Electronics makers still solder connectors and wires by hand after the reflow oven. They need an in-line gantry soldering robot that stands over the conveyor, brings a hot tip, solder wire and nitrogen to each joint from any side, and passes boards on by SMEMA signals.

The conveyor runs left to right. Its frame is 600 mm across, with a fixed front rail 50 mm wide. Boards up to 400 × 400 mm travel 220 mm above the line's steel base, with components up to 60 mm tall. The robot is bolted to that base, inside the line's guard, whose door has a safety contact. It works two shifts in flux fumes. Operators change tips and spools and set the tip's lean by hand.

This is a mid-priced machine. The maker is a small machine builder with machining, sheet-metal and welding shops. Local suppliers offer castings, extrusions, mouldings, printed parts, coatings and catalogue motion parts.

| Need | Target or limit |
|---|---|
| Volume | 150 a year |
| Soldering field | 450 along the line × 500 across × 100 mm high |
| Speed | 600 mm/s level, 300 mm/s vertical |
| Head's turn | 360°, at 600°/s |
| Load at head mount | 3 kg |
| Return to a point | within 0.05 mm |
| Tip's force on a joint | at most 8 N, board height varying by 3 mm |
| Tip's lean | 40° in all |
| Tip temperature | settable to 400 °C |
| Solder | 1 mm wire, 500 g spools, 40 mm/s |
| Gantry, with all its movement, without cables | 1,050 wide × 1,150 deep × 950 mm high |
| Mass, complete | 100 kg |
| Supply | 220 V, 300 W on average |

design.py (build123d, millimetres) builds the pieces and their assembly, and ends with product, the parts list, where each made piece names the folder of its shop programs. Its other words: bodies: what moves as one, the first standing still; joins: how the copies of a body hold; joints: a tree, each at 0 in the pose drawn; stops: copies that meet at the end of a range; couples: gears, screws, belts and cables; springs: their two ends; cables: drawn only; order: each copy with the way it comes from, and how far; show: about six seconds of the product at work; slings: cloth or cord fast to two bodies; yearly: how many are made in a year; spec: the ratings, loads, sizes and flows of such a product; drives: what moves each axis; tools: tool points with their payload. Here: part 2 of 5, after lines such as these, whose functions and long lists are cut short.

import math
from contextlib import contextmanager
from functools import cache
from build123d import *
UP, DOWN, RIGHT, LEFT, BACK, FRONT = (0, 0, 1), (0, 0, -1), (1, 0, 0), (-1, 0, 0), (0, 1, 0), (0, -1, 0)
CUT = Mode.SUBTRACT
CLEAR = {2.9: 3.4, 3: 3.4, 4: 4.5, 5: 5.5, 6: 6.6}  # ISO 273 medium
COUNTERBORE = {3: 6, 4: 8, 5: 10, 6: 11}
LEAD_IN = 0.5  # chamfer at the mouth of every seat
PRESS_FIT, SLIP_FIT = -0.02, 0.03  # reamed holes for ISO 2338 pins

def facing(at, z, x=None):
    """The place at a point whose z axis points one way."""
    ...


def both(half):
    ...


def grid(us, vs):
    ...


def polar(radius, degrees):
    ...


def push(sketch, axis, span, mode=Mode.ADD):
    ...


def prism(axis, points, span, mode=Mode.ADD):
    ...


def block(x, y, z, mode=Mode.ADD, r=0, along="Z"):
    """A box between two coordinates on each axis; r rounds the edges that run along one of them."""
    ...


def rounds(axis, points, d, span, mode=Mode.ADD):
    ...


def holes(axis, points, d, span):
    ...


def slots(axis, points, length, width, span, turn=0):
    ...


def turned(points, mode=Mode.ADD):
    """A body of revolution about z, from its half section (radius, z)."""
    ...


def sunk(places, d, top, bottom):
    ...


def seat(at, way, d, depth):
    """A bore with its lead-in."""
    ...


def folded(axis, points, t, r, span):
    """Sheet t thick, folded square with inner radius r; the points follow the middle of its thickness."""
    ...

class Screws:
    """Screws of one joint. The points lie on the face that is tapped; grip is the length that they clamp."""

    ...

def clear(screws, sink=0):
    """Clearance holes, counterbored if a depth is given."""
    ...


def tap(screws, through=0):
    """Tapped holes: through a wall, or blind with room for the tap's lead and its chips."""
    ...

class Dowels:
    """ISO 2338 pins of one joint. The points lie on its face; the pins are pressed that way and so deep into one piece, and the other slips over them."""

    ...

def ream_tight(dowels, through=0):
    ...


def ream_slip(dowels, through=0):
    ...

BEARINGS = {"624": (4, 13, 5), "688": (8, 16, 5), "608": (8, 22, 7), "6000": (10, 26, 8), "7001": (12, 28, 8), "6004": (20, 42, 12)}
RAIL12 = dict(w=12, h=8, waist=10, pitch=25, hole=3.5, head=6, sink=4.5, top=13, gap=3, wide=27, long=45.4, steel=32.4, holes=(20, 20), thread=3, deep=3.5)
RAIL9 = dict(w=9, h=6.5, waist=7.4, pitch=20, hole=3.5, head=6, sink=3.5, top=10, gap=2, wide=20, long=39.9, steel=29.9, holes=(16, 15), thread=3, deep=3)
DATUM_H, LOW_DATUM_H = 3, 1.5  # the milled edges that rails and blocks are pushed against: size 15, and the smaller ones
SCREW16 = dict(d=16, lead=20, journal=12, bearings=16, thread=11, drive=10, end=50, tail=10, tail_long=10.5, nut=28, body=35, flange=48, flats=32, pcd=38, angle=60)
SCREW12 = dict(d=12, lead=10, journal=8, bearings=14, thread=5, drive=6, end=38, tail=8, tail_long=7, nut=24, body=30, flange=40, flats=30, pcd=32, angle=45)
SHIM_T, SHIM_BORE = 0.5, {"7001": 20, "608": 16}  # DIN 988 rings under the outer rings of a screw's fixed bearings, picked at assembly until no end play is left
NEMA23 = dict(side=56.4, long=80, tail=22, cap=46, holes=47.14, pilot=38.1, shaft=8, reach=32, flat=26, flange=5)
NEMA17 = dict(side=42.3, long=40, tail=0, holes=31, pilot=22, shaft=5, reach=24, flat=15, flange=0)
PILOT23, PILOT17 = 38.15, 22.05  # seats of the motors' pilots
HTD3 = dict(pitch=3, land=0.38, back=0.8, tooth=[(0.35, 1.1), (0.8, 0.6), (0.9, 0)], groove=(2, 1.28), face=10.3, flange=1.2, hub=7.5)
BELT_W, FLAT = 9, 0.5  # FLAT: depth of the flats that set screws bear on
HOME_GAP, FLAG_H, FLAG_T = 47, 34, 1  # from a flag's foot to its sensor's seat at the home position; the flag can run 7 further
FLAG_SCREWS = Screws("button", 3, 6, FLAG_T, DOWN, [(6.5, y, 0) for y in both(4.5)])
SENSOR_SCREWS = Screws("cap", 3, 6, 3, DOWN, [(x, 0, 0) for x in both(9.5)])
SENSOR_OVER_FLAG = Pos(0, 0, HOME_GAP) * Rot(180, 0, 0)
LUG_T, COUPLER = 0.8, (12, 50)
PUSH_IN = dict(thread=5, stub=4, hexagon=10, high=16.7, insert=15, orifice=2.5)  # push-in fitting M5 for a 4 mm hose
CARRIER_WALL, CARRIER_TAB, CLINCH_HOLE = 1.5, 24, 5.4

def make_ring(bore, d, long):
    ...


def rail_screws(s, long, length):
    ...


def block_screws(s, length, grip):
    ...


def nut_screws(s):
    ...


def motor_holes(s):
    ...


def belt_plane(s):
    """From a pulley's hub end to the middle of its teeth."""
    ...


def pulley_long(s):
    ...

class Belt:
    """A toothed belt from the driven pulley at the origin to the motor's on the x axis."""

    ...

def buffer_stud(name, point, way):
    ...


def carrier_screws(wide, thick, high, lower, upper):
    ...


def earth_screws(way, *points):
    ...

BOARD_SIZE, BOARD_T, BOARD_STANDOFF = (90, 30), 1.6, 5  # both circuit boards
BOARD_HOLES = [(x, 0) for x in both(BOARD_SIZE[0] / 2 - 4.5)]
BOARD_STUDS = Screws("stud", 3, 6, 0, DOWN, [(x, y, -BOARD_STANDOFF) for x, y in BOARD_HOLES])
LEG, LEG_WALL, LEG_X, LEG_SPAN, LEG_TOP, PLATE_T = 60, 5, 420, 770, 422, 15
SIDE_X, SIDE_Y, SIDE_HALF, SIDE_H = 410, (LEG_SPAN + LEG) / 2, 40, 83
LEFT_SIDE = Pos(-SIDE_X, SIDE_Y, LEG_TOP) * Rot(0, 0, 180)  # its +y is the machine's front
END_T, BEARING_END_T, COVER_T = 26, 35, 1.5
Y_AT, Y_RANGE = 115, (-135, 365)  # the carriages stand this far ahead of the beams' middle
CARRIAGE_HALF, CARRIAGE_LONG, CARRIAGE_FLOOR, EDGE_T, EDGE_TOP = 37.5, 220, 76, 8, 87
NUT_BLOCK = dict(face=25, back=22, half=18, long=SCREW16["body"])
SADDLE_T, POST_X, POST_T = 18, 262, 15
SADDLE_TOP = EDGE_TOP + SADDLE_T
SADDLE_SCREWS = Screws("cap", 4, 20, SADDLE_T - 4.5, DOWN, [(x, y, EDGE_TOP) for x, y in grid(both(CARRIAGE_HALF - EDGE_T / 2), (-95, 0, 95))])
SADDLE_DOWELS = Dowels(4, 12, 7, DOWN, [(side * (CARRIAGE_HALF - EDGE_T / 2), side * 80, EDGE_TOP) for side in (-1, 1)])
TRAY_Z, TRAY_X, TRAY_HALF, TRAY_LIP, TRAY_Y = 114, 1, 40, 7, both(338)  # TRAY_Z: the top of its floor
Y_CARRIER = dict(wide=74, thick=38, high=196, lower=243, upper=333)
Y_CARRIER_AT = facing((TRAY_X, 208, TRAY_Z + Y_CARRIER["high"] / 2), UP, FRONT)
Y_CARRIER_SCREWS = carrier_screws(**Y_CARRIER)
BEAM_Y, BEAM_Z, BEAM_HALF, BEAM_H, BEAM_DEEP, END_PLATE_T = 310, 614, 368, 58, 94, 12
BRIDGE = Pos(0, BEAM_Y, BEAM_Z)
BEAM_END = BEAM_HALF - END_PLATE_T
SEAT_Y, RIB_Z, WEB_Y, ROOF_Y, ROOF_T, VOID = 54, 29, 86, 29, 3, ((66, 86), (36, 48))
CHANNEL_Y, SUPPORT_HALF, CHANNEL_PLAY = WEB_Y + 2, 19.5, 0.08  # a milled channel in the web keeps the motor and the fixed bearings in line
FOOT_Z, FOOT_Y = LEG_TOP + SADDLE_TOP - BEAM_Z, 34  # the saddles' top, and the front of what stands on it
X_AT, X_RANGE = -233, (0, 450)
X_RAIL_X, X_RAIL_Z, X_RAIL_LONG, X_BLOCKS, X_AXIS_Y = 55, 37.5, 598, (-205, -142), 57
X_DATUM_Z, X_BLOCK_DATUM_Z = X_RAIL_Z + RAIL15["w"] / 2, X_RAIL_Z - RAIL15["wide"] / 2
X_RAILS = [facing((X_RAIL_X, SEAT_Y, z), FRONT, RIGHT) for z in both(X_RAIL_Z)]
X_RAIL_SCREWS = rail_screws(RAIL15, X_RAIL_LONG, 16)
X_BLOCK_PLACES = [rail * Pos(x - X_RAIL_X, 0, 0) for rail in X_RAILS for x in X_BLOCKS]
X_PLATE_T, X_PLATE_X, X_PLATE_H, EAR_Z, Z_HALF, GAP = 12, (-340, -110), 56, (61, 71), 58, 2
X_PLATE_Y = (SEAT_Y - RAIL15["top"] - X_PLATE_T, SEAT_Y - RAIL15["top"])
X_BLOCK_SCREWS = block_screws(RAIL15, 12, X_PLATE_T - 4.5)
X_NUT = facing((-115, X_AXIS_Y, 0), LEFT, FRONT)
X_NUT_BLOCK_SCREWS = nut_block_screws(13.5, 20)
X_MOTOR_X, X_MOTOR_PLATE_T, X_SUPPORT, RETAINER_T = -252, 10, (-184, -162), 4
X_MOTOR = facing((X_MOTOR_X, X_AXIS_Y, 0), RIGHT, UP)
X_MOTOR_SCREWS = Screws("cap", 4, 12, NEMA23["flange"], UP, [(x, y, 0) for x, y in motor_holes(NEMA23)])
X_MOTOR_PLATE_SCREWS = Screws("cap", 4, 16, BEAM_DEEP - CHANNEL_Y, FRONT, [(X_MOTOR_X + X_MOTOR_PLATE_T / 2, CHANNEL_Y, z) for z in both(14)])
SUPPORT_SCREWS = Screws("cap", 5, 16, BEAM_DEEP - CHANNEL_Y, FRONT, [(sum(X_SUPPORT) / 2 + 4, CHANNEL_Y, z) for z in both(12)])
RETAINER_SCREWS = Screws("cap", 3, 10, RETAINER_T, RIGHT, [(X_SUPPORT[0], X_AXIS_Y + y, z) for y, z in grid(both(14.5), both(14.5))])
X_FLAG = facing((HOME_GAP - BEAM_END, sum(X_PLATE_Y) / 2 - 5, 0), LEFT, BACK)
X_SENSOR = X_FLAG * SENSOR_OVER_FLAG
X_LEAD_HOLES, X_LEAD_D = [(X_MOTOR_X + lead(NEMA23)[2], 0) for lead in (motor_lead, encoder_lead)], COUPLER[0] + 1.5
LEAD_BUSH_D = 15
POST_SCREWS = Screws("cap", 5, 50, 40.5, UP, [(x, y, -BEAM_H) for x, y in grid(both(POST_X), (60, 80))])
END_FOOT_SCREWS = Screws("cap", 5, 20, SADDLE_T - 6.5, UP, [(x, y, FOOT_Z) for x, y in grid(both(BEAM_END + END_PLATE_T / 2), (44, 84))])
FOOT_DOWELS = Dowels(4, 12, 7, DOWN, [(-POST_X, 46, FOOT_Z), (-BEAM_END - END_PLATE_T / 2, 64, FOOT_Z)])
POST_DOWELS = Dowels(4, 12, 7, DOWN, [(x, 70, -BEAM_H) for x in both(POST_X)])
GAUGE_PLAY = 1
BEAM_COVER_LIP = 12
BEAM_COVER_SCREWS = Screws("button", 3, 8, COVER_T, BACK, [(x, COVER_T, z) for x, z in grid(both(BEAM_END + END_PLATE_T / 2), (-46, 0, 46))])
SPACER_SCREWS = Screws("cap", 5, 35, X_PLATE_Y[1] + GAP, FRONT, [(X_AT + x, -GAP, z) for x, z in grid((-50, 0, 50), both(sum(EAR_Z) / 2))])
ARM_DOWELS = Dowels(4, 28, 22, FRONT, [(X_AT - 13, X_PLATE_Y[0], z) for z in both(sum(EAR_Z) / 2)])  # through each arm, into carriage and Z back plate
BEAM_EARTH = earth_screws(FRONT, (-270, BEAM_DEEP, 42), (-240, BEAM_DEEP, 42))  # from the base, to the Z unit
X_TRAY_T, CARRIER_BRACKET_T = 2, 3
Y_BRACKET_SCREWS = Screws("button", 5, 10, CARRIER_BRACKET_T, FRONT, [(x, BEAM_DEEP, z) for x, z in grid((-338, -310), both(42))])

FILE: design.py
X_TRAY_X, X_TRAY_Z, X_TRAY_Y = (-296, 56), -62, 162
X_TRAY_SCREWS = Screws("button", 5, 10, X_TRAY_T, FRONT, [(x, BEAM_DEEP, -42) for x in (-280, -120, 40)])
X_CARRIER = dict(wide=50, thick=26, high=116, lower=240, upper=20)
X_CARRIER_AT = Pos(-236, 131, X_TRAY_Z + X_CARRIER["high"] / 2)
X_CARRIER_SCREWS = carrier_screws(**X_CARRIER)
X_BRACKET_X = (-226, -186)
X_BRACKET_SCREWS = Screws("button", 4, 8, CARRIER_BRACKET_T, DOWN, [(x, 6, EAR_Z[1]) for x in (-218, -194)])


def end_plate_screws(side):
    return Screws("cap", 5, 16, END_PLATE_T - 5.5, (-side, 0, 0), [(side * BEAM_END, y, z) for y, z in [*grid((60,), both(51)), *grid((WEB_Y + 2,), both(52.5))]])


def end_plate_dowels(side):
    return Dowels(4, 12, 7, (-side, 0, 0), [(side * BEAM_END, 60, z) for z in both(37)])


def x_buffer(side):
    return buffer_stud("Buffer", (side * BEAM_END, sum(X_PLATE_Y) / 2, 35 if side < 0 else 0), (side, 0, 0))


def beam_section(stock=0):
    datum, channel = X_DATUM_Z - stock, SUPPORT_HALF + CHANNEL_PLAY / 2 - stock
    half = [(BEAM_DEEP, BEAM_H, 1), (ROOF_Y, BEAM_H, 0.5), (ROOF_Y, BEAM_H - ROOF_T, 0.5), (SEAT_Y - DATUM_H, BEAM_H - ROOF_T, 0.4), (SEAT_Y - DATUM_H, datum), (SEAT_Y - stock, datum), (SEAT_Y - stock, RIB_Z),
            (WEB_Y, RIB_Z, 0.4), (WEB_Y, channel), (CHANNEL_Y - stock, channel)]
    (y0, y1), (z0, z1) = VOID
    voids = [[(y0, side * z0, 2), (y1, side * z0, 2), (y1, side * z1, 2), (y0, side * z1, 2)] for side in (-1, 1)]
    return half + [(y, -z, *r) for y, z, *r in half[::-1]], voids


def make_cross_beam():
    section, voids = beam_section()
    with BuildPart() as beam:
        prism("X", section, both(BEAM_END))
        for void in voids:
            prism("X", void, both(BEAM_END), CUT)
        for screws in (*[X_RAIL_SCREWS.at(rail) for rail in X_RAILS], end_plate_screws(1), end_plate_screws(-1), POST_SCREWS):
            tap(screws)
        for screws in (Y_BRACKET_SCREWS, X_TRAY_SCREWS, BEAM_EARTH):
            tap(screws, through=BEAM_DEEP - WEB_Y)
        ream_tight(end_plate_dowels(1))
        ream_tight(end_plate_dowels(-1))
        ream_slip(POST_DOWELS)
        clear(X_MOTOR_PLATE_SCREWS)
        clear(SUPPORT_SCREWS)
        holes("Y", X_LEAD_HOLES, X_LEAD_D, (WEB_Y, BEAM_DEEP))
    return beam.part


def make_beam_end_plate(side):
    relief = [(BEAM_COVER_LIP + 8, BEAM_H, 0), (BEAM_COVER_LIP + 2, BEAM_H - 2, 7), (COVER_T, BEAM_H - 2, 1)]  # the cover's lips pass over it
    with BuildPart() as plate:
        prism("X", [*relief, *[(y, -z, r) for y, z, r in relief[::-1]], (FOOT_Y, -BEAM_H, 4.5), (FOOT_Y, FOOT_Z), (BEAM_DEEP, FOOT_Z), (BEAM_DEEP, BEAM_H, 1)], (side * BEAM_END, side * BEAM_HALF))
        clear(end_plate_screws(side), 6)
        ream_slip(end_plate_dowels(side))
        tap(END_FOOT_SCREWS)
        tap(BEAM_COVER_SCREWS)
        tap(x_buffer(side), through=END_PLATE_T)
        if side > 0:
            seat((BEAM_END, X_AXIS_Y, 0), RIGHT, BEARINGS["6000"][1], 10)
        else:
            tap(SENSOR_SCREWS.at(X_SENSOR))
            ream_slip(FOOT_DOWELS)
    return plate.part


def make_post():
    with BuildPart() as post:
        block(both(POST_T / 2), (FOOT_Y, BEAM_DEEP), (FOOT_Z, -BEAM_H), r=1)
        clear(POST_SCREWS.at(Pos(-POST_X, 0, 0)))
        ream_tight(POST_DOWELS.at(Pos(-POST_X, 0, 0)))
        ream_slip(FOOT_DOWELS.at(Pos(POST_X, 0, 0)))
    return post.part


def saddle_place(side):
    return Pos(side * SIDE_X, SIDE_Y - Y_AT, LEG_TOP)


def make_saddle(side):
    inner, half, edge = POST_X - POST_T / 2 - SIDE_X, CARRIAGE_LONG / 2, CARRIAGE_HALF + 1
    arm = BEAM_Y + FOOT_Y - SIDE_Y + Y_AT
    corners = [(edge, -half, 3), (edge, half, 3), (inner, half, 1), (inner, arm, 1), (-edge, arm, 7), (-edge, -half, 3)]
    with BuildPart() as saddle:
        prism("Z", [(side * x, y, r) for x, y, r in corners], (EDGE_TOP, SADDLE_TOP))
        clear(SADDLE_SCREWS, 5)
        ream_slip(SADDLE_DOWELS)
        beam = saddle_place(side).inverse() * BRIDGE
        for screws in (POST_SCREWS.at(beam), END_FOOT_SCREWS.at(beam)):
            if side < 0:
                clear(screws, 7)
            else:
                points, head = [tuple(face.position)[:2] for face in screws.faces], screws.faces[0].position.Z - screws.grip
                slots("Z", points, CLEAR[5] + 2 * GAUGE_PLAY, CLEAR[5], (EDGE_TOP, SADDLE_TOP))
                slots("Z", points, COUNTERBORE[5] + 2 * GAUGE_PLAY, COUNTERBORE[5], (EDGE_TOP, head))
        if side < 0:
            ream_tight(FOOT_DOWELS.at(beam))
    return saddle.part


def make_beam_cover():
    z = BEAM_H - COVER_T / 2
    with BuildPart() as cover:  # it draws out to the right, behind the Z unit
        folded("X", [(BEAM_COVER_LIP, z), (COVER_T / 2, z), (COVER_T / 2, -z), (BEAM_COVER_LIP, -z)], COVER_T, 1, both(BEAM_HALF))
        clear(BEAM_COVER_SCREWS)
    return cover.part


def make_x_motor_plate():
    span, half = (X_MOTOR_X, X_MOTOR_X + X_MOTOR_PLATE_T), NEMA23["side"] / 2
    with BuildPart() as plate:
        edge = [(X_AXIS_Y - half, half, 2), (WEB_Y - 1, half, 2), (WEB_Y - 1, SUPPORT_HALF, 1.6), (CHANNEL_Y, SUPPORT_HALF, 0)]
        prism("X", edge + [(y, -z, r) for y, z, r in edge[::-1]], span)
        seat((X_MOTOR_X, X_AXIS_Y, 0), RIGHT, PILOT23, X_MOTOR_PLATE_T)
        tap(X_MOTOR_SCREWS.at(X_MOTOR), through=X_MOTOR_PLATE_T)
        tap(X_MOTOR_PLATE_SCREWS)
    return plate.part


def make_x_support():
    with BuildPart() as support:
        block(X_SUPPORT, (X_AXIS_Y - SUPPORT_HALF, CHANNEL_Y), both(SUPPORT_HALF), r=0.5, along="X")
        seat((X_SUPPORT[0], X_AXIS_Y, 0), RIGHT, BEARINGS["7001"][1], SCREW16["bearings"] + SHIM_T)
        holes("X", [(X_AXIS_Y, 0)], 24, X_SUPPORT)
        tap(RETAINER_SCREWS)
        tap(SUPPORT_SCREWS)
    return support.part


def make_x_retainer():
    span = (X_SUPPORT[0] - RETAINER_T, X_SUPPORT[0])
    with BuildPart() as retainer:
        block(span, (X_AXIS_Y - SUPPORT_HALF, X_AXIS_Y + SUPPORT_HALF), both(SUPPORT_HALF), r=3, along="X")
        holes("X", [(X_AXIS_Y, 0)], 24, span)
        clear(RETAINER_SCREWS)
    return retainer.part


def make_x_carriage():
    (left, right), notch = X_PLATE_X, HOME_GAP - BEAM_END
    half = [(right, X_PLATE_H, 2), (X_AT + Z_HALF, X_PLATE_H, 4.5), (X_AT + Z_HALF, EAR_Z[1], 1), (X_AT - Z_HALF, EAR_Z[1], 1), (X_AT - Z_HALF, X_PLATE_H - 8, 6.5), (left, X_PLATE_H - 8, 2), (left, 20, 2), (notch, 20, 6.5)]
    with BuildPart() as carriage:
        prism("Y", half + [(x, -z, r) for x, z, r in half[::-1]], X_PLATE_Y)
        block((X_NUT.position.X - NUT_BLOCK["long"], X_NUT.position.X), (X_PLATE_Y[1], X_AXIS_Y - NUT_BLOCK["face"]), both(NUT_BLOCK["half"]), r=2, along="Y")
        block((X_BLOCKS[0] - 21, X_BLOCKS[1] + 21), (X_PLATE_Y[1], X_PLATE_Y[1] + DATUM_H), (X_BLOCK_DATUM_Z - 6, X_BLOCK_DATUM_Z))
        for place in X_BLOCK_PLACES:
            clear(X_BLOCK_SCREWS.at(place), 5)
        ream_slip(ARM_DOWELS, through=X_PLATE_T)
        clear(X_NUT_BLOCK_SCREWS.at(X_NUT), 5)
        clear(SPACER_SCREWS)
        tap(FLAG_SCREWS.at(X_FLAG))
    return carriage.part


def make_carriage_arm():
    with BuildPart() as arm:  # reaches round the beam's cover
        block((X_AT - Z_HALF, X_AT + Z_HALF), (-GAP, X_PLATE_Y[0]), EAR_Z)
        clear(SPACER_SCREWS)
        ream_tight(ARM_DOWELS, through=X_PLATE_Y[0] + GAP)
        tap(X_BRACKET_SCREWS, through=EAR_Z[1] - EAR_Z[0])
    return arm.part


def make_y_carrier_bracket():
    t, shelf = CARRIER_BRACKET_T, LEG_TOP + TRAY_Z + Y_CARRIER["high"] - Y_CARRIER["thick"] - BEAM_Z
    with BuildPart() as bracket:
        folded("X", [(BEAM_DEEP + t / 2, -52), (BEAM_DEEP + t / 2, shelf - t / 2), (275, shelf - t / 2), (275, shelf + 14)], t, t, (-354, -300))
        block((-SIDE_X - TRAY_X - TRAY_HALF, -350), (BEAM_DEEP + 10, 265), (shelf - t, shelf), r=3)
        clear(Y_BRACKET_SCREWS)
        holes("Y", X_LEAD_HOLES, LEAD_BUSH_D, (BEAM_DEEP, BEAM_DEEP + t))
        sunk(Y_CARRIER_SCREWS.at(BRIDGE.inverse() * LEFT_SIDE * Y_CARRIER_AT).faces[2:], CLINCH_HOLE, 0, -t)
    return bracket.part


def make_x_tray():
    t, z = X_TRAY_T, X_TRAY_Z - X_TRAY_T / 2
    with BuildPart() as tray:
        folded("X", [(BEAM_DEEP + t / 2, -33), (BEAM_DEEP + t / 2, z), (X_TRAY_Y + 40, z), (X_TRAY_Y + 40, z + 14)], t, t, X_TRAY_X)
        clear(X_TRAY_SCREWS)
        sunk(X_CARRIER_SCREWS.at(X_CARRIER_AT).faces[:2], CLINCH_HOLE, 0, -t)
    return tray.part


def make_x_carrier_bracket():
    t = CARRIER_BRACKET_T
    top, shelf = EAR_Z[1] + t / 2, X_TRAY_Z + X_CARRIER["high"] - X_CARRIER["thick"] - t / 2
    with BuildPart() as bracket:
        folded("X", [(0, top), (BEAM_DEEP + 4, top), (BEAM_DEEP + 4, shelf), (X_TRAY_Y, shelf)], t, t, X_BRACKET_X)
        clear(X_BRACKET_SCREWS)
        sunk(X_CARRIER_SCREWS.at(X_CARRIER_AT).faces[2:], CLINCH_HOLE, 0, -t)
    return bracket.part


# ---------------------------------------------------------------- Z unit: origin on the R axis, at the cover's underside
R_Y, Z_UNIT_Z, Z_UNIT_H, Z_FRONT, Z_COVER_T, Z_COVER_R = 195, 541, 290, -110, 1.2, 10
Z_UNIT = Pos(X_AT, R_Y, Z_UNIT_Z)
Z_RANGE, R_RANGE = (-100, 0), (-180, 180)
BACK_Y, FLOOR_T, LID_T = (101, BEAM_Y - GAP - R_Y), 12, 6
Z_INSIDE, LID_Z = Z_HALF - Z_COVER_T, Z_UNIT_H - LID_T
Z_RAIL_LONG, Z_BLOCKS, Z_SEAT_Y = 200, (139, 188), BACK_Y[0] + LOW_DATUM_H
Z_RAIL = facing((0, Z_SEAT_Y, FLOOR_T + 1 + Z_RAIL_LONG / 2), FRONT, UP)
Z_RAIL_SCREWS = rail_screws(RAIL12, Z_RAIL_LONG, 10)
Z_BLOCK_PLACES = [facing((0, Z_SEAT_Y, z), FRONT, UP) for z in Z_BLOCKS]
SLIDE_T, SLIDE_Z, TABLE_Z, TABLE_LEFT, TOP_BRACKET_Z, TOP_BRACKET_FRONT = 12, (116.5, 218), (153, 169), -48.5, (240, 258), 17
SLIDE_SEAT_Y = Z_SEAT_Y - RAIL12["top"]
SLIDE_Y = (SLIDE_SEAT_Y + LOW_DATUM_H - SLIDE_T, SLIDE_SEAT_Y + LOW_DATUM_H)
Z_BLOCK_SCREWS = block_screws(RAIL12, 10, SLIDE_SEAT_Y - SLIDE_Y[0] - 3.5)
TABLE_SCREWS = Screws("cap", 4, 16, SLIDE_T - 6, FRONT, [(x, SLIDE_Y[0], sum(TABLE_Z) / 2) for x in (-26, -4, 16)])
TABLE_DOWELS = Dowels(4, 12, 7, FRONT, [(x, SLIDE_Y[0], sum(TABLE_Z) / 2) for x in (-36, 6)])
Z_AXIS, Z_BELT, R_BELT = (-26, 50), Belt(HTD3, 20, 20, 57), Belt(HTD3, 60, 20, 88)
Z_SCREW_TOP = TOP_BRACKET_Z[1] - SCREW12["bearings"]
Z_SCREW = facing((*Z_AXIS, Z_SCREW_TOP), DOWN, RIGHT)
Z_SCREW_LONG = Z_SCREW_TOP - FLOOR_T
Z_NUT = facing((*Z_AXIS, TABLE_Z[1]), DOWN, RIGHT)
Z_PULLEY = Pos(*Z_AXIS, TOP_BRACKET_Z[1] + SCREW12["thread"])
MOTOR_WEB = 5  # over a motor's flange, in its pocket
Z_MOTOR = Pos(Z_AXIS[0] + Z_BELT.centres, Z_AXIS[1], TOP_BRACKET_Z[1] - MOTOR_WEB) * Rot(0, 0, 180)
MOTOR17_SCREWS = Screws("button", 3, 8, MOTOR_WEB - 1, DOWN, [(x, y, 0) for x, y in motor_holes(NEMA17)])
Z_RETAINER_T = 2
Z_RETAINER_SCREWS = Screws("button", 3, 8, Z_RETAINER_T, DOWN, [(Z_AXIS[0] + x, Z_AXIS[1] + y, TOP_BRACKET_Z[1]) for x, y in grid(both(12), both(12))])
HOME_Z = TOP_BRACKET_Z[0] - HOME_GAP
Z_BUFFER = buffer_stud("Long buffer", (10, sum(SLIDE_Y) / 2, TOP_BRACKET_Z[0]), UP)
BUFFER_POST_H, BUFFER_POST_AT = 20, (4, 58)  # the table lands on a second buffer, 1 past its range
BUFFER_POST = buffer_stud("Long buffer", (*BUFFER_POST_AT, FLOOR_T), DOWN)
Z_LOWER_BUFFER = BUFFER_POST.at(Pos(0, 0, BUFFER_POST_H))
Z_FLAG = facing((-32, SLIDE_Y[0] + 0.5, HOME_Z), UP, BACK)
R_PULLEY = facing((0, 0, HOME_Z + HTD3["hub"]), DOWN, RIGHT)
R_PULLEY_Z = HOME_Z + HTD3["hub"] - pulley_long(HTD3)
VANE_T, VANE_R, VANE_BORE = 1, (26, 36.5), 28.2  # it darkens its sensor from 0 to +180, so that R always knows the way home
VANE_SCREWS = Screws("button", 3, 6, VANE_T, DOWN, [(0, y, HOME_Z) for y in both(21)])
R_SENSOR = facing((TABLE_LEFT, 0, HOME_Z + VANE_T / 2), RIGHT, UP)
R_GUARD_T, R_GUARD_TOP, R_GUARD_Y, R_GUARD_HOLE = 3, 216, (-46, 13), 16
R_GUARD_SCREWS = Screws("button", 4, 10, R_GUARD_T, RIGHT, [(TABLE_LEFT, y, sum(TABLE_Z) / 2) for y in (-5, 7)])
CABLE_ARM_T, CABLE_ARM_X, CABLE_TIE_Z = 2, (33, 56), 196
CABLE_ARM_SCREWS = Screws("button", 3, 8, CABLE_ARM_T, BACK, [(x, TOP_BRACKET_FRONT, sum(TOP_BRACKET_Z) / 2) for x in (38, 45)])
R_MOTOR = Pos(0, -R_BELT.centres, TABLE_Z[1] - MOTOR_WEB) * Rot(0, 0, 90)
R_MOTOR_PULLEY = facing((0, -R_BELT.centres, HOME_Z + HTD3["hub"] - 2 * belt_plane(HTD3)), UP, FRONT)
HOUSING_D, HOUSING_Z, HOUSING_FLANGE = 52, (117, 167), (70, 6)
HOUSING_SCREWS = Screws("cap", 4, 16, HOUSING_FLANGE[1], UP, [(*polar(30.5, a), TABLE_Z[0]) for a in range(45, 360, 90)])
SHAFT_D, SHAFT_BORE, SHANK_D, SHAFT_SEAT, SHAFT_Z, SHANK_Z = 20, 12, 25, 18, (-30, 202), -4
SHAFT_FLAT_Z, SHAFT_FLAT_DEEP = (-26, -9), 1  # two flats, square to each other; the lip under them keeps the head from sliding off
SHAFT_WIDE_BORE, SHAFT_STEP = 13, 88  # the bore is drilled from both ends, and steps where they meet
SHAFT_THREAD = (HOUSING_Z[1] - 1, R_PULLEY_Z - 2)  # M20 x 1
SHAFT_GROUND, SHAFT_GROUND_Z = SHAFT_D + 0.01, (HOUSING_Z[0], HOUSING_Z[1] - 3)  # k5, for the bearings
FLOOR_SCREWS = Screws("cap", 4, 16, 7.5, FRONT, [(x, BACK_Y[0], FLOOR_T / 2) for x in both(25)])
TOP_BRACKET_SCREWS = Screws("cap", 5, 16, 6.5, FRONT, [(x, BACK_Y[0], sum(TOP_BRACKET_Z) / 2) for x in (-48, -10, 30)])
FLOOR_DOWELS = Dowels(4, 20, 12, BACK, [(x, BACK_Y[0], FLOOR_T / 2) for x in both(38)])  # with the next two they keep the screw's bearings in line
TOP_BRACKET_DOWELS = Dowels(4, 20, 12, BACK, [(x, BACK_Y[0], sum(TOP_BRACKET_Z) / 2) for x in (-22, 44)])
Z_EARTH = earth_screws(FRONT, (-20, BACK_Y[1], 190))
HAND_HOLE, HATCH_Y, HATCH_Z = ((20, 94), (FLOOR_T + 2, 66)), (11, 112), (10, 70)
HATCH_SCREWS = Screws("button", 3, 8, Z_COVER_T, LEFT, [(Z_HALF, sum(BACK_Y) / 2, z) for z in (24, 58)])
HATCH_FRONT_SCREW = Screws("tapping", 2.9, 6.5, Z_COVER_T, LEFT, [(Z_HALF, 15, 40)])
LID_SCREWS = Screws("button", 4, 10, LID_T - 2.5, DOWN, [(x, sum(BACK_Y) / 2, LID_Z) for x in both(35)])
Z_CABLE_HOLE, FEED_CABLE_HOLE = (38, 172), (110, 190)
BOARD = facing((41, BACK_Y[0] - BOARD_STANDOFF, 66), FRONT, UP)
BOARD_PLUGS = {"Z motor": (31, -6.8), "R motor": (31, 6.8), "motors and brake": (17, 0), "feed motor": (3, -6), "brake": (3, 7),
               "signals": (-6, 0), "wire sensor": (-14, 0), "Z home": (-23, -6.5), "R home": (-23, 6.5)}


def z_cover_screws(side):
    points = [(-80, FLOOR_T / 2), (85, FLOOR_T / 2), (80, sum(TOP_BRACKET_Z) / 2), (-80, LID_Z + LID_T / 2)]
    return Screws("button", 3, 6, Z_COVER_T, (-side, 0, 0), [(side * Z_INSIDE, y, z) for y, z in points])


def inside_cover(rear):
    front, r = Z_FRONT + Z_COVER_T, Z_COVER_R + 0.3
    return [(-Z_INSIDE, rear), (-Z_INSIDE, front, r), (Z_INSIDE, front, r), (Z_INSIDE, rear)]


def motor_pocket(place, along, face):
    """A 42 mm motor sits in a pocket from below and slides 1 mm each way to tighten its belt."""
    x, y, z = place.position
    dx, dy = (23, 22) if along == 0 else (22, 23)
    block((x - dx, x + dx), (y - dy, y + dy), (face, z), CUT, r=4.5)
    slots("Z", [(x, y)], NEMA17["pilot"] + 2.5, NEMA17["pilot"] + 0.5, (z, z + MOTOR_WEB), along)
    slots("Z", [(x + u, y + v) for u, v in motor_holes(NEMA17)], 5.4, CLEAR[3], (z, z + MOTOR_WEB), along)
    slots("Z", [(x + u, y + v) for u, v in motor_holes(NEMA17)], 8.6, 6.6, (z + MOTOR17_SCREWS.grip, z + MOTOR_WEB), along)


def make_z_back_plate():
    feeder, bridge, thick = Z_UNIT.inverse() * FEEDER, Z_UNIT.inverse() * BRIDGE, BACK_Y[1] - BACK_Y[0]
    right, (low, high) = feeder.position.X + FEEDER_X[1] - COVER_T, [feeder.position.Z + z for z in FEEDER_Z]
    with BuildPart() as plate:  # its wing carries the feeder
        prism("Y", [(-Z_HALF, 0), (Z_HALF, 0), (Z_HALF, low + 2, 7), (right, low + 2, 2), (right, high - 2, 2), (Z_HALF, high - 2, 7), (Z_HALF, LID_Z), (-Z_HALF, LID_Z)], BACK_Y)
        block((-RAIL12["w"] / 2, RAIL12["w"] / 2 + 4), (BACK_Y[0], Z_SEAT_Y), (0, LID_Z), CUT)  # its left edge is the rail's datum
        slots("Y", [Z_CABLE_HOLE], 50, 26, BACK_Y, 90)
        holes("Y", [FEED_CABLE_HOLE], 14, BACK_Y)
        for screws in (Z_RAIL_SCREWS.at(Z_RAIL), SPACER_SCREWS.at(bridge), FEEDER_STUDS.at(feeder), Z_EARTH):
            tap(screws, through=thick)
        for screws in (LID_SCREWS, BOARD_STUDS.at(BOARD), FEEDER_COVER_SCREWS.at(feeder), HATCH_SCREWS):
            tap(screws)
        holes("Y", [(face.position.X, face.position.Z) for face in ARM_DOWELS.at(bridge).faces], ARM_DOWELS.d + SLIP_FIT, BACK_Y)
        ream_tight(FLOOR_DOWELS, through=thick)
        ream_tight(TOP_BRACKET_DOWELS, through=thick)
        clear(FLOOR_SCREWS, 5)
        clear(TOP_BRACKET_SCREWS, 6)
    return plate.part


def make_z_floor():
    with BuildPart() as floor:
        prism("Z", inside_cover(BACK_Y[0]), (0, FLOOR_T))
        block(both(43), (Z_FRONT + 12, -24), (4, FLOOR_T), CUT, r=8)
        seat((0, 0, FLOOR_T), DOWN, SHANK_D + 1, FLOOR_T)
        seat((*Z_AXIS, FLOOR_T), DOWN, BEARINGS["688"][1], BEARINGS["688"][2] + 0.5)
        holes("Z", [Z_AXIS], 13, (3.5, FLOOR_T))
        for screws in (FLOOR_SCREWS, z_cover_screws(1), z_cover_screws(-1)):
            tap(screws)
        tap(BUFFER_POST, through=FLOOR_T)
        ream_slip(FLOOR_DOWELS)
    return floor.part


def make_z_top_bracket():
    with BuildPart() as bracket:
        prism("Z", [(-Z_INSIDE, BACK_Y[0]), (-Z_INSIDE, TOP_BRACKET_FRONT, 3), (Z_INSIDE, TOP_BRACKET_FRONT, 3), (Z_INSIDE, BACK_Y[0])], TOP_BRACKET_Z)
        seat((*Z_AXIS, TOP_BRACKET_Z[1]), DOWN, BEARINGS["608"][1], SCREW12["bearings"] + SHIM_T)
        holes("Z", [Z_AXIS], 19, TOP_BRACKET_Z)
        motor_pocket(Z_MOTOR, 0, TOP_BRACKET_Z[0])
        for screws in (Z_RETAINER_SCREWS, TOP_BRACKET_SCREWS, Z_BUFFER, z_cover_screws(1), z_cover_screws(-1), SENSOR_SCREWS.at(Z_FLAG * SENSOR_OVER_FLAG), CABLE_ARM_SCREWS):
            tap(screws)
        ream_slip(TOP_BRACKET_DOWELS)
    return bracket.part


def make_z_retainer():
    span = (TOP_BRACKET_Z[1], TOP_BRACKET_Z[1] + Z_RETAINER_T)
    with BuildPart() as retainer:
        block([Z_AXIS[0] + x for x in both(17)], [Z_AXIS[1] + y for y in both(17)], span, r=4)
        holes("Z", [Z_AXIS], 19, span)
        clear(Z_RETAINER_SCREWS)
    return retainer.part


def make_z_lid():
    with BuildPart() as lid:
        prism("Z", inside_cover(BACK_Y[1]), (LID_Z, Z_UNIT_H))
        clear(LID_SCREWS, 3)
        tap(z_cover_screws(1))
        tap(z_cover_screws(-1))
    return lid.part


def make_z_cover():
    x, y = Z_HALF - Z_COVER_T / 2, Z_FRONT + Z_COVER_T / 2
    with BuildPart() as cover:
        folded("Z", [(-x, BACK_Y[0]), (-x, y), (x, y), (x, BACK_Y[0])], Z_COVER_T, Z_COVER_R, (0, Z_UNIT_H))
        block((0, Z_HALF), *HAND_HOLE, CUT, r=3, along="X")  # to the terminal board
        sunk(HATCH_FRONT_SCREW.faces, PILOT_D, 0, -Z_COVER_T)
        clear(z_cover_screws(1))
        clear(z_cover_screws(-1))
    return cover.part


def make_hatch():
    with BuildPart() as hatch:  # a fixed guard: it comes off only with tools
        block((Z_HALF, Z_HALF + Z_COVER_T), HATCH_Y, HATCH_Z, r=3, along="X")
        clear(HATCH_SCREWS)
        clear(HATCH_FRONT_SCREW)
    return hatch.part


def make_vane():
    (small, large), span = VANE_R, (HOME_Z, HOME_Z + VANE_T)
    with BuildPart() as vane:
        rounds("Z", [(0, 0)], 2 * large, span)
        block(both(large), (-large, 0), span, CUT)
        rounds("Z", [(0, 0)], 2 * small, span)
        holes("Z", [(0, 0)], VANE_BORE, span)
        clear(VANE_SCREWS)
    return vane.part


def make_r_guard():
    t = R_GUARD_T
    with BuildPart() as guard:  # it carries the R sensor, and keeps the leads off pulley and vane
        folded("Y", [(TABLE_LEFT - t / 2, TABLE_Z[0]), (TABLE_LEFT - t / 2, R_GUARD_TOP - t / 2), (VANE_R[1] - 3, R_GUARD_TOP - t / 2)], t, t, R_GUARD_Y)
        holes("Z", [(0, 0)], R_GUARD_HOLE, (R_GUARD_TOP - t, R_GUARD_TOP))
        clear(R_GUARD_SCREWS)
        tap(SENSOR_SCREWS.at(R_SENSOR), through=t)
    return guard.part


def make_cable_arm():
    t, (left, right) = CABLE_ARM_T, CABLE_ARM_X
    with BuildPart() as arm:  # the fixed end of the loop that follows Z is tied to it
        folded("Z", [(left, TOP_BRACKET_FRONT - t / 2), (right - t / 2, TOP_BRACKET_FRONT - t / 2), (right - t / 2, -24)], t, t, (CABLE_TIE_Z - 10, TOP_BRACKET_Z[1] - 2))
        block((0, right - 7 * t), (0, TOP_BRACKET_FRONT), (0, TOP_BRACKET_Z[0]), CUT, r=3, along="Y")  # clears the vane
        slots("X", [(y, CABLE_TIE_Z) for y in (-19, 6)], 6, 3, (right - t, right), 90)
        clear(CABLE_ARM_SCREWS)
    return arm.part


def make_z_slide():
    with BuildPart() as slide:
        prism("Y", [(-42, SLIDE_Z[0], 3), (22, SLIDE_Z[0], 3), (22, SLIDE_Z[1], 3), (-16, SLIDE_Z[1], 3), (-16, HOME_Z, 5), (-42, HOME_Z, 1)], SLIDE_Y)
        block((-RAIL12["wide"] / 2, Z_HALF), (SLIDE_SEAT_Y, SLIDE_Y[1]), SLIDE_Z, CUT)  # its edge is the blocks' datum
        for place in Z_BLOCK_PLACES:
            clear(Z_BLOCK_SCREWS.at(place), 4)
        clear(TABLE_SCREWS, 6)
        ream_slip(TABLE_DOWELS, through=SLIDE_T)
        tap(FLAG_SCREWS.at(Z_FLAG))
    return slide.part

def make_z_table():
    nose = -R_BELT.centres - 28
    with BuildPart() as table:
        prism("Z", [(TABLE_LEFT, SLIDE_Y[0], 2), (TABLE_LEFT, -16, 20), (-28, -48, 20), (-28, nose, 6), (28, nose, 6), (28, -40, 20), (36, -22, 20), (36, 22, 10), (22, 45, 20), (22, SLIDE_Y[0], 1)], TABLE_Z)
        seat((0, 0, TABLE_Z[0]), UP, HOUSING_D, TABLE_Z[1] - TABLE_Z[0])
        seat((*Z_AXIS, TABLE_Z[1]), DOWN, SCREW12["nut"], TABLE_Z[1] - TABLE_Z[0])
        motor_pocket(R_MOTOR, 90, TABLE_Z[0])
        tap(HOUSING_SCREWS, through=TABLE_Z[1] - TABLE_Z[0])
        tap(nut_screws(SCREW12).at(Z_NUT))
        tap(TABLE_SCREWS)
        tap(R_GUARD_SCREWS)
        ream_tight(TABLE_DOWELS)
    return table.part


def housing_section():
    (low, high), r, (_, outside, wide), flange = HOUSING_Z, HOUSING_D / 2 - 0.015, BEARINGS["6004"], HOUSING_FLANGE[0] / 2
    bore, step, c = outside / 2 - 0.01, outside / 2 - 2, LEAD_IN
    return [(bore + c, low), (r - c, low), (r, low + c), (r, TABLE_Z[0] - HOUSING_FLANGE[1]), (flange, TABLE_Z[0] - HOUSING_FLANGE[1]), (flange, TABLE_Z[0]), (r, TABLE_Z[0]), (r, high - c), (r - c, high),
            (bore + c, high), (bore, high - c), (bore, high - wide), (step, high - wide), (step, low + wide), (bore, low + wide), (bore, low + c)]


def make_r_housing():
    with BuildPart() as housing:
        turned(housing_section())
        clear(HOUSING_SCREWS)
    return housing.part


def shaft_section(stock=0):
    (low, high), r, seat_r, c, shoulder = SHAFT_Z, SHAFT_D / 2, SHAFT_SEAT / 2, LEAD_IN, HOUSING_Z[0]
    outer, ground = SHANK_D / 2, SHAFT_GROUND / 2 + stock
    return [(SHAFT_WIDE_BORE / 2, low), (r - 0.01 - c, low), (r - 0.01, low + c), (r - 0.01, SHANK_Z), (outer - c, SHANK_Z), (outer, SHANK_Z + c), (outer, shoulder), (ground, shoulder), (ground, SHAFT_GROUND_Z[1]),
            (r, SHAFT_GROUND_Z[1] + 0.5), (r, R_PULLEY_Z - 0.4), (r - 0.4, R_PULLEY_Z), (seat_r - 0.01, R_PULLEY_Z), (seat_r - 0.01, high - c), (seat_r - 0.01 - c, high), (SHAFT_BORE / 2, high), (SHAFT_BORE / 2, SHAFT_STEP), (SHAFT_WIDE_BORE / 2, SHAFT_STEP)]


def make_r_shaft():
    with BuildPart() as shaft:
        turned(shaft_section())
        flat = (SHAFT_D / 2 - SHAFT_FLAT_DEEP, SHAFT_D)
        block(flat, both(SHAFT_D), SHAFT_FLAT_Z, CUT)
        block(both(SHAFT_D), flat, SHAFT_FLAT_Z, CUT)
        block((SHAFT_SEAT / 2 - FLAT, SHAFT_D), both(SHAFT_D), (HOME_Z - 1, SHAFT_Z[1]), CUT)  # clocks the pulley
    return shaft.part


def make_board():
    with BuildPart() as board:
        block(both(BOARD_SIZE[0] / 2), both(BOARD_SIZE[1] / 2), (0, BOARD_T))
        holes("Z", BOARD_HOLES, 3.2, (0, BOARD_T))
    return board.part


# ---------------------------------------------------------------- soldering head: origin at the tip
TIP_Z = 301
HEAD = Pos(X_AT, R_Y, TIP_Z)
ARM_Z, ARM_X, HEAD_HALF, HUB_X, HUB_TOP = (198, Z_UNIT_Z + SHAFT_Z[0] - TIP_Z), (-38, 44), 14, (-13, 16), 235
HUB_REAR, HUB_SET_Z = HUB_X[1], (217, 227)
ARC_X, ARC_R, ARC_HALF, TILT_RANGE, CLAMP_SPREAD = (ARM_X[1], 52), 159, 13, (-10, 35), 6  # the arc is centred on the tip
ARC_ENDS, ARC_REBATE, ARC_SLOT = (-14, 39), 1.5, 4.2  # its rear end swings clear of the light barriers
TONGUE_W, TONGUE_H, TONGUE_SPAN, TONGUE_PLAY = 12, 3, 50, 0.04  # the swing bar's curved tongue keeps the tip within 0.15 of the R axis
ARC_SCREWS = Screws("cap", 4, 16, ARC_X[1] - ARC_X[0] - ARC_REBATE, LEFT, [(ARC_X[0] + ARC_REBATE, y, sum(ARM_Z) / 2) for y in both(9)])
ARC_DOWEL = Dowels(4, 12, 7, LEFT, [(ARC_X[0] + ARC_REBATE, 0, sum(ARM_Z) / 2)])
TILT_CLAMP_X, TILT_CLAMP_HALF = (ARC_X[1], 55), 5
TILT_SCREWS = Screws("cap", 4, 20, TILT_CLAMP_X[1] - ARC_X[0] - TONGUE_H, LEFT, [(ARC_X[0] + TONGUE_H, *polar(ARC_R, 90 - a)) for a in (0, CLAMP_SPREAD)])
IRON_X, IRON_Z, FOOT_T, CUSHION, SHOULDER_LONG = (-7, 24), (87, 136), 5, 5, 10.1
IRON_FOOT_Z = (IRON_Z[0] - FOOT_T, IRON_Z[0])
BAR_X, BAR_Y, BAR_Z = (26, ARC_X[0]), (-HEAD_HALF, 22), (IRON_FOOT_Z[0] + SHOULDER_LONG, 171)
# The cushion runs on a miniature ball guide: its rail is on the iron, its block on the swing bar
IRON_RAIL_LONG, IRON_RAIL_X = IRON_Z[1] - IRON_Z[0], 17
IRON_RAIL, IRON_BLOCK = [facing((IRON_RAIL_X, 0, z), RIGHT, UP) for z in (sum(IRON_Z) / 2, (sum(IRON_Z) + CUSHION) / 2)]
IRON_RAIL_SCREWS = rail_screws(RAIL9, IRON_RAIL_LONG, 8)
IRON_BLOCK_SCREWS = block_screws(RAIL9, 12, 9.5)
IRON_STOP = Screws("stud", 3, 5.5, 0, UP, [(35, 0, BAR_Z[0])])  # the foot hangs on this shoulder screw's head
ROD_BLOCK_X, ROD_BLOCK_Z, SPRING_X, SPRING_SEAT, CUSHION_SPRING = (8, BAR_X[0]), (IRON_Z[1] + CUSHION, BAR_Z[1]), 12.5, 8, (6, 0.5)
CUSHION_FITTED = CUSHION + 2 * SPRING_SEAT
CUSHION_COILS, CUSHION_FREE = 16, 26  # 0.2 N/mm: with the weight of iron and needle the tip bears with 5 to 6 N
GUIDE_D, GUIDE_LONG = 5, 70
ROD_SLIP = GUIDE_D + SLIP_FIT
ROD_BLOCK_SCREWS = Screws("cap", 3, 35, 2 * HEAD_HALF, BACK, [(x, HEAD_HALF, z) for x, z in grid((14, 22), (158, 166))])
IRON_FOOT_SCREWS = Screws("cap", 4, 12, FOOT_T, UP, [(12, y, IRON_Z[0]) for y in both(9)])
NEEDLE_ARM_X = (ARC_X[1] + 1, 65)
NEEDLE_ARM_SCREWS = Screws("cap", 4, 12, FOOT_T, UP, [(sum(NEEDLE_ARM_X) / 2, y, IRON_Z[0]) for y in (-9, 17)])
HEATER_D, HEATER_BORE, BARREL_D, BARREL_Z, COIL_TOP, HEATER_TOP = 8, 8.05, 14, 27, 42, 144
HEATER_PLUG_D = SHAFT_BORE - 1  # it pulls up through the R shaft, so that the R belt can be changed
TIP_THREAD, TIP_SEAT_Z, TIP_SHANK, TIP_COLLAR, TIP_FLATS = 12, 19, (6, 14), (10, 4), 7.2
# Nitrogen enters the iron's body, is warmed in barrel and heater, passes the flats of the tip's collar and leaves the sleeve nut round the tip
GAS_Z, GAS_BORE, GAS_RING, GAS_DUCT_D, SHROUD_BORE, SHROUD_Z = 122, 2.5, (3.5, 4.8), 1.2, 9, 9
IRON_PORT = Screws("stud", PUSH_IN["thread"], PUSH_IN["stub"], 0, FRONT, [(0, HEAD_HALF, GAS_Z)])
SLEEVE_FLATS, SLEEVE_FLATS_TOP = 15, 22
HEATER_SCREW = Screws("thumb", 4, 10, 2, RIGHT, [(-12, 0, 97)])
NEEDLE_BLOCK_X, NEEDLE_BLOCK_Z, CROSS_ROD, CROSS_ROD_D, POST_AT, CROSS_ROD_SLIP = (NEEDLE_ARM_X[1], 83), (76, 98), (-28, 83), 6, (52, -20), 6.03
NEEDLE_BLOCK_SCREWS = Screws("cap", 4, 20, 13.5, LEFT, [(NEEDLE_ARM_X[1], y, 92) for y in (-1, 9)])
NEEDLE_ANGLE, NEEDLE_D, NEEDLE_BORE, CLAMP_HALF = 33, 5, 5.1, 7
NEEDLE_LONG, NEEDLE_THREAD, FITTING_STUB, TUBE_STUB = 82, 5, 5, 20  # the feed tube's fitting screws into its rear end
NEEDLE = Pos(0, 0, 2) * Rot(0, 90 - NEEDLE_ANGLE, 0)
NEEDLE_CLAMP_Z = 2 + POST_AT[0] * math.tan(math.radians(NEEDLE_ANGLE))
CROSS_ROD_SET = Screws("thumb", 3, 16, 4, DOWN, [(sum(NEEDLE_BLOCK_X) / 2, CROSS_ROD[0], NEEDLE_BLOCK_Z[1])])
CROSS_CLAMP_SET = Screws("thumb", 3, 8, 2, BACK, [(POST_AT[0], CROSS_ROD[0] - 9, CROSS_ROD[1])])
POST_SET = Screws("set", 3, 4, -0.5, RIGHT, [(POST_AT[0] - CLAMP_HALF, POST_AT[1], 91)])
NEEDLE_POST_SET = Screws("set", 3, 4, -0.5, BACK, [(POST_AT[0], POST_AT[1] - CLAMP_HALF, 48)])
NEEDLE_SET = Screws("set", 3, 4, -0.5, FRONT, [(POST_AT[0], CLAMP_HALF, NEEDLE_CLAMP_Z)])
BOW_R, BOW_BAND, BOW_T, BOW_Z, BOW_END, BOW_TAIL, BOW_EDGE = 66, 24, 20, 121, 150, 6, 4
BOW = Rot(0, 0, 238)  # its x points from the R axis to the front left
BOW_SCREWS = Screws("cap", 3, 25, 20, UP, [(x, 0, ARM_Z[0]) for x in both(10.5)])
NOZZLE, NOZZLE_Z, NOZZLE_T = Pos(0, -BOW_T / 2, 0) * Rot(0, 35, 0), (66, 96), 12
JET_D, JET_Z = 2.5, 78  # the air jet slants from there to the tip, and blows it clean between joints
JET = facing((0, -NOZZLE_T / 2, JET_Z), (0, (BOW_T + NOZZLE_T) / 2, -JET_Z))
NOZZLE_PORT = Screws("stud", PUSH_IN["thread"], PUSH_IN["stub"] + 1, 0, DOWN, [(0, -NOZZLE_T / 2, NOZZLE_Z[1])])
NOZZLE_SCREWS = Screws("cap", 3, 16, NOZZLE_T, BACK, [(-6.5, 0, z) for z in (76, 88)])
EARTH_SCREW = Screws("cap", 3, 6, LUG_T, DOWN, [(-30, 0, ARM_Z[1])])


def make_head_collar():
    left, right = HUB_X
    with BuildPart() as collar:
        block((ARM_X[0], ARM_X[1] + ARC_REBATE), both(HEAD_HALF), ARM_Z)
        prism("Z", [(left, -HEAD_HALF, 1.5), (right, -HEAD_HALF, 1.5), (right, HEAD_HALF), (right - 7, HUB_REAR), (left + 7, HUB_REAR), (left, HEAD_HALF)], (ARM_Z[0], HUB_TOP))
        seat((0, 0, HUB_TOP), DOWN, SHAFT_D, HUB_TOP - ARM_Z[1])
        holes("Z", [(0, 0)], SHAFT_BORE, ARM_Z)
        for axis in "XY":
            holes(axis, [(0, z) for z in HUB_SET_Z], 5, (0, HUB_REAR))
        for screws in (ARC_SCREWS, BOW_SCREWS.at(BOW), EARTH_SCREW):
            tap(screws)
        ream_tight(ARC_DOWEL)
    return collar.part


def arc_band(radius, half, start, end):
    """Part of a ring about the origin, with round ends; the angles count from the top toward +x."""
    with BuildSketch() as band:
        with BuildLine(mode=Mode.PRIVATE):
            path = CenterArc((0, 0), radius, 90 - end, end - start)
        SlotArc(path, 2 * half)
    return band.sketch


def make_tilt_arc():
    with BuildPart() as arc:
        push(arc_band(ARC_R, ARC_HALF, *ARC_ENDS), "X", ARC_X)
        block(ARC_X, both(HEAD_HALF), (ARC_R, ARM_Z[1]))
        fillet([e for e in arc.edges().filter_by(Axis.X) if abs(abs(e.center().Y) - HEAD_HALF) < 0.01 and e.center().Z < ARM_Z[0]], 5)
        push(arc_band(ARC_R, (TONGUE_W + TONGUE_PLAY) / 2, ARC_ENDS[0] - 10, ARC_ENDS[1] + 10), "X", (ARC_X[0], ARC_X[0] + TONGUE_H + 0.2), CUT)
        push(arc_band(ARC_R, ARC_SLOT / 2, TILT_RANGE[0], TILT_RANGE[1] + CLAMP_SPREAD), "X", ARC_X, CUT)
        block((ARC_X[0], ARC_X[0] + ARC_REBATE), both(HEAD_HALF), ARM_Z, CUT)  # for the collar's end
        clear(ARC_SCREWS)
        ream_slip(ARC_DOWEL, through=ARC_SCREWS.grip)
    return arc.part


def make_tilt_clamp():
    with BuildPart() as clamp:
        push(arc_band(ARC_R, TILT_CLAMP_HALF, 0, CLAMP_SPREAD), "X", TILT_CLAMP_X)
        clear(TILT_SCREWS)
    return clamp.part


def make_swing_bar(stock=0):
    (front, rear), high = BAR_Y, BAR_Z[1]
    with BuildSketch() as tongue:
        Circle(ARC_R + TONGUE_W / 2)
        Circle(ARC_R - TONGUE_W / 2, mode=CUT)
        with Locations((rear - TONGUE_SPAN, 0)):
            Rectangle(TONGUE_SPAN, high, align=Align.MIN, mode=Mode.INTERSECT)
    with BuildPart() as bar:
        block(BAR_X, BAR_Y, BAR_Z)
        push(tongue.sketch, "X", (BAR_X[1] - stock, BAR_X[1] + TONGUE_H))  # its front end stands out, inside the arc's groove
        block(ROD_BLOCK_X, (HEAD_HALF, rear), (152, high))
        block((BAR_X[0], IRON_RAIL_X + RAIL9["top"]), (front, RAIL9["wide"] / 2), BAR_Z, CUT)  # its edge is the ball block's datum
        clear(IRON_BLOCK_SCREWS.at(IRON_BLOCK), 8)
        tap(TILT_SCREWS)
        tap(IRON_STOP)
        tap(ROD_BLOCK_SCREWS, through=rear - HEAD_HALF)
        slots("Y", [(35, 104)], 18, 4.4, (front, front + 2), 90)
    return bar.part


def make_rod_block():
    with BuildPart() as piece:  # the spring's seat and the cushion's upper stop
        block((ROD_BLOCK_X[0], ROD_BLOCK_X[1] - 0.2), both(HEAD_HALF), ROD_BLOCK_Z)
        holes("Z", [(SPRING_X, 0)], CUSHION_SPRING[0] + 0.5, (ROD_BLOCK_Z[0], ROD_BLOCK_Z[0] + SPRING_SEAT))
        clear(ROD_BLOCK_SCREWS)
    return piece.part


def make_iron_foot():
    right = NEEDLE_ARM_X[1] - 0.5
    with BuildPart() as foot:  # it carries the needle with the iron, so that the wire's aim holds over the cushion's travel
        prism("Z", [(-11, -HEAD_HALF, 6), (right, -HEAD_HALF, 1), (right, BAR_Y[1], 1), (BAR_X[0], BAR_Y[1], 3), (16, HEAD_HALF, 8), (-11, HEAD_HALF, 6)], IRON_FOOT_Z)
        holes("Z", [(0, 0)], BARREL_D + 1.5, IRON_FOOT_Z)
        holes("Z", [IRON_STOP.points[0][:2]], CLEAR[4], IRON_FOOT_Z)
        clear(IRON_FOOT_SCREWS)
        clear(NEEDLE_ARM_SCREWS)
    return foot.part


def make_iron_body():
    half = RAIL9["wide"] / 2 + 0.5
    with BuildPart() as body:
        block(IRON_X, both(HEAD_HALF), IRON_Z)
        block((HEATER_SCREW.points[0][0], IRON_X[0]), both(HEAD_HALF), (IRON_Z[0], 107))
        block((IRON_RAIL_X + LOW_DATUM_H, IRON_X[1]), both(half), IRON_Z, CUT)
        block((IRON_RAIL_X, IRON_X[1]), (-half, RAIL9["w"] / 2), IRON_Z, CUT)  # its edge is the rail's datum
        holes("Z", [(0, 0)], HEATER_BORE, IRON_Z)
        holes("Z", [(SPRING_X, 0)], CUSHION_SPRING[0] + 0.5, (IRON_Z[1] - SPRING_SEAT, IRON_Z[1]))
        tap(IRON_RAIL_SCREWS.at(IRON_RAIL))
        tap(IRON_FOOT_SCREWS)
        tap(HEATER_SCREW, through=12)
        tap(IRON_PORT, through=HEAD_HALF)
        slots("Y", [(8, 98 + 5 * k) for k in range(6)], 16, 3, (-HEAD_HALF, 1.8 - HEAD_HALF))  # cooling slots
    return body.part


def make_cushion_spring():
    outer, wire = CUSHION_SPRING
    return make_ring(outer - 2 * wire, outer, CUSHION_FITTED)


def make_heater():
    with BuildPart() as heater:
        turned([(0, TIP_SEAT_Z + TIP_SHANK[1] + 1), (TIP_SHANK[0] / 2 + 0.02, TIP_SEAT_Z + TIP_SHANK[1] + 1), (TIP_SHANK[0] / 2 + 0.02, TIP_SEAT_Z), (TIP_THREAD / 2, TIP_SEAT_Z), (TIP_THREAD / 2, BARREL_Z + 0.5),
                (BARREL_D / 2, BARREL_Z + 0.5), (BARREL_D / 2, COIL_TOP), (0, COIL_TOP)])
        turned([(GAS_RING[0], TIP_SEAT_Z), (GAS_RING[1], TIP_SEAT_Z), (GAS_RING[1], TIP_SEAT_Z + 1.5), (GAS_RING[0], TIP_SEAT_Z + 1.5)], CUT)
        holes("Z", [polar(sum(GAS_RING) / 2, a) for a in range(0, 360, 90)], GAS_DUCT_D, (TIP_SEAT_Z, COIL_TOP))
    return heater.part


def make_iron_barrel():
    r = BARREL_D / 2
    with BuildPart() as barrel:  # a thin tube keeps the heat from the holder
        turned([(r - 0.5, COIL_TOP), (r, COIL_TOP), (r, IRON_Z[0]), (HEATER_D / 2, IRON_Z[0]), (HEATER_D / 2, HEATER_TOP), (0, HEATER_TOP), (0, IRON_Z[0] - 2), (r - 0.5, IRON_Z[0] - 2)])
        turned([(HEATER_D / 2 - 1, GAS_Z - 2), (r, GAS_Z - 2), (r, GAS_Z + 2), (HEATER_D / 2 - 1, GAS_Z + 2)], CUT)
        holes("Y", [(0, GAS_Z)], GAS_BORE - 0.5, both(r))
        holes("Z", [(0, 0)], GAS_BORE, (COIL_TOP, GAS_Z + 2))
    return barrel.part


def make_heater_plug():
    with BuildPart() as plug:
        turned([(HEATER_D / 2, IRON_Z[1] + 0.5), (HEATER_PLUG_D / 2, IRON_Z[1] + 0.5), (HEATER_PLUG_D / 2, HEATER_TOP + 2), (HEATER_D / 2, HEATER_TOP + 3), (0, HEATER_TOP + 3), (0, HEATER_TOP), (HEATER_D / 2, HEATER_TOP)])
    return plug.part


def tip_section():
    shank_r, collar_r, under = TIP_SHANK[0] / 2, TIP_COLLAR[0] / 2, TIP_SEAT_Z - TIP_COLLAR[1]
    return [(0, 0), (0.8, 0), (3.5, 10), (3.5, under), (collar_r, under), (collar_r, TIP_SEAT_Z), (shank_r, TIP_SEAT_Z), (shank_r, TIP_SEAT_Z + TIP_SHANK[1] - LEAD_IN), (shank_r - LEAD_IN, TIP_SEAT_Z + TIP_SHANK[1]), (0, TIP_SEAT_Z + TIP_SHANK[1])]


def make_tip():
    with BuildPart() as tip:
        turned(tip_section())
        for side in (-1, 1):
            block(both(TIP_COLLAR[0]), (side * TIP_FLATS / 2, side * TIP_COLLAR[0]), (0, TIP_SEAT_Z), CUT)
    return tip.part


def sleeve_section():
    lip, r = TIP_SEAT_Z - TIP_COLLAR[1], TIP_THREAD / 2
    return [(SHROUD_BORE / 2, SHROUD_Z), (SHROUD_BORE / 2 + 0.6, SHROUD_Z), (8.5, lip + 1), (8.5, BARREL_Z - 0.5), (8, BARREL_Z), (r, BARREL_Z), (r, lip + 2), (r - 0.5, lip + 2), (r - 0.5, lip), (SHROUD_BORE / 2, lip)]


def make_sleeve_nut():
    with BuildPart() as nut:
        turned(sleeve_section())
        for side in (-1, 1):
            block(both(BARREL_D), (side * SLEEVE_FLATS / 2, side * BARREL_D), (SHROUD_Z, SLEEVE_FLATS_TOP), CUT)
    return nut.part


def make_needle_arm():
    (front, rear), edge = BAR_Y, -TILT_CLAMP_HALF - 1
    with BuildPart() as arm:  # its top passes in front of the tilt clamp
        prism("X", [(front, IRON_Z[0]), (rear, IRON_Z[0]), (rear, 138, 3), (edge, 138, 5), (edge, BAR_Z[1] - 4, 2), (front, BAR_Z[1] - 4, 2)], NEEDLE_ARM_X)
        tap(NEEDLE_ARM_SCREWS)
        tap(NEEDLE_BLOCK_SCREWS, through=NEEDLE_ARM_X[1] - NEEDLE_ARM_X[0])
    return arm.part


def make_needle_block():
    with BuildPart() as piece:
        block(NEEDLE_BLOCK_X, (CROSS_ROD[0] - 8, 20), NEEDLE_BLOCK_Z, r=2, along="X")
        holes("X", [CROSS_ROD], CROSS_ROD_SLIP, NEEDLE_BLOCK_X)
        clear(NEEDLE_BLOCK_SCREWS, 5)
        tap(CROSS_ROD_SET, through=NEEDLE_BLOCK_Z[1] - CROSS_ROD[1])
    return piece.part


def make_cross_clamp():
    x, span = [POST_AT[0] + x for x in both(CLAMP_HALF)], (CROSS_ROD[1] - 7, 95)
    with BuildPart() as clamp:
        block(x, (CROSS_ROD[0] - 9, POST_AT[1] + 5), span, r=1.5)
        holes("X", [CROSS_ROD], CROSS_ROD_SLIP, x)
        holes("Z", [POST_AT], ROD_SLIP, span)
        tap(CROSS_CLAMP_SET, through=9)
        tap(POST_SET, through=CLAMP_HALF)
    return clamp.part


def make_needle_clamp():
    span = (24, 54)
    with BuildPart() as clamp:
        block([POST_AT[0] + x for x in both(5)], (POST_AT[1] - CLAMP_HALF, CLAMP_HALF), span, r=1.5)
        holes("Z", [POST_AT], ROD_SLIP, span)
        sunk([NEEDLE], NEEDLE_BORE, 80, 40)
        tap(NEEDLE_POST_SET, through=CLAMP_HALF)
        tap(NEEDLE_SET, through=CLAMP_HALF)
    return clamp.part


def make_needle():
    r, socket = NEEDLE_THREAD / 2, NEEDLE_LONG - FITTING_STUB - 0.5
    with BuildPart() as needle:
        turned([(0.7, 6), (1.2, 6), (1.2, 33), (NEEDLE_D / 2, 35), (NEEDLE_D / 2, 71), (4, 71), (4, NEEDLE_LONG), (r, NEEDLE_LONG), (r, socket), (1.5, socket), (0.7, socket - 3)])
    return needle.part


def make_needle_fitting():
    r, bore, tube = NEEDLE_THREAD / 2, FEED_BORE / 2 + 0.1, GUIDE_TUBE[0] / 2
    with BuildPart() as fitting:
        with BuildSketch():
            RegularPolygon(3.5, 6, major_radius=False)
        extrude(amount=3)
        turned([(0, -FITTING_STUB), (r, -FITTING_STUB), (r, 0), (3, 0), (3, 10), (0, 10)])
        holes("Z", [(0, 0)], 2 * bore, (-FITTING_STUB, 1))
        holes("Z", [(0, 0)], 2 * tube, (1, 10))
    return fitting.part
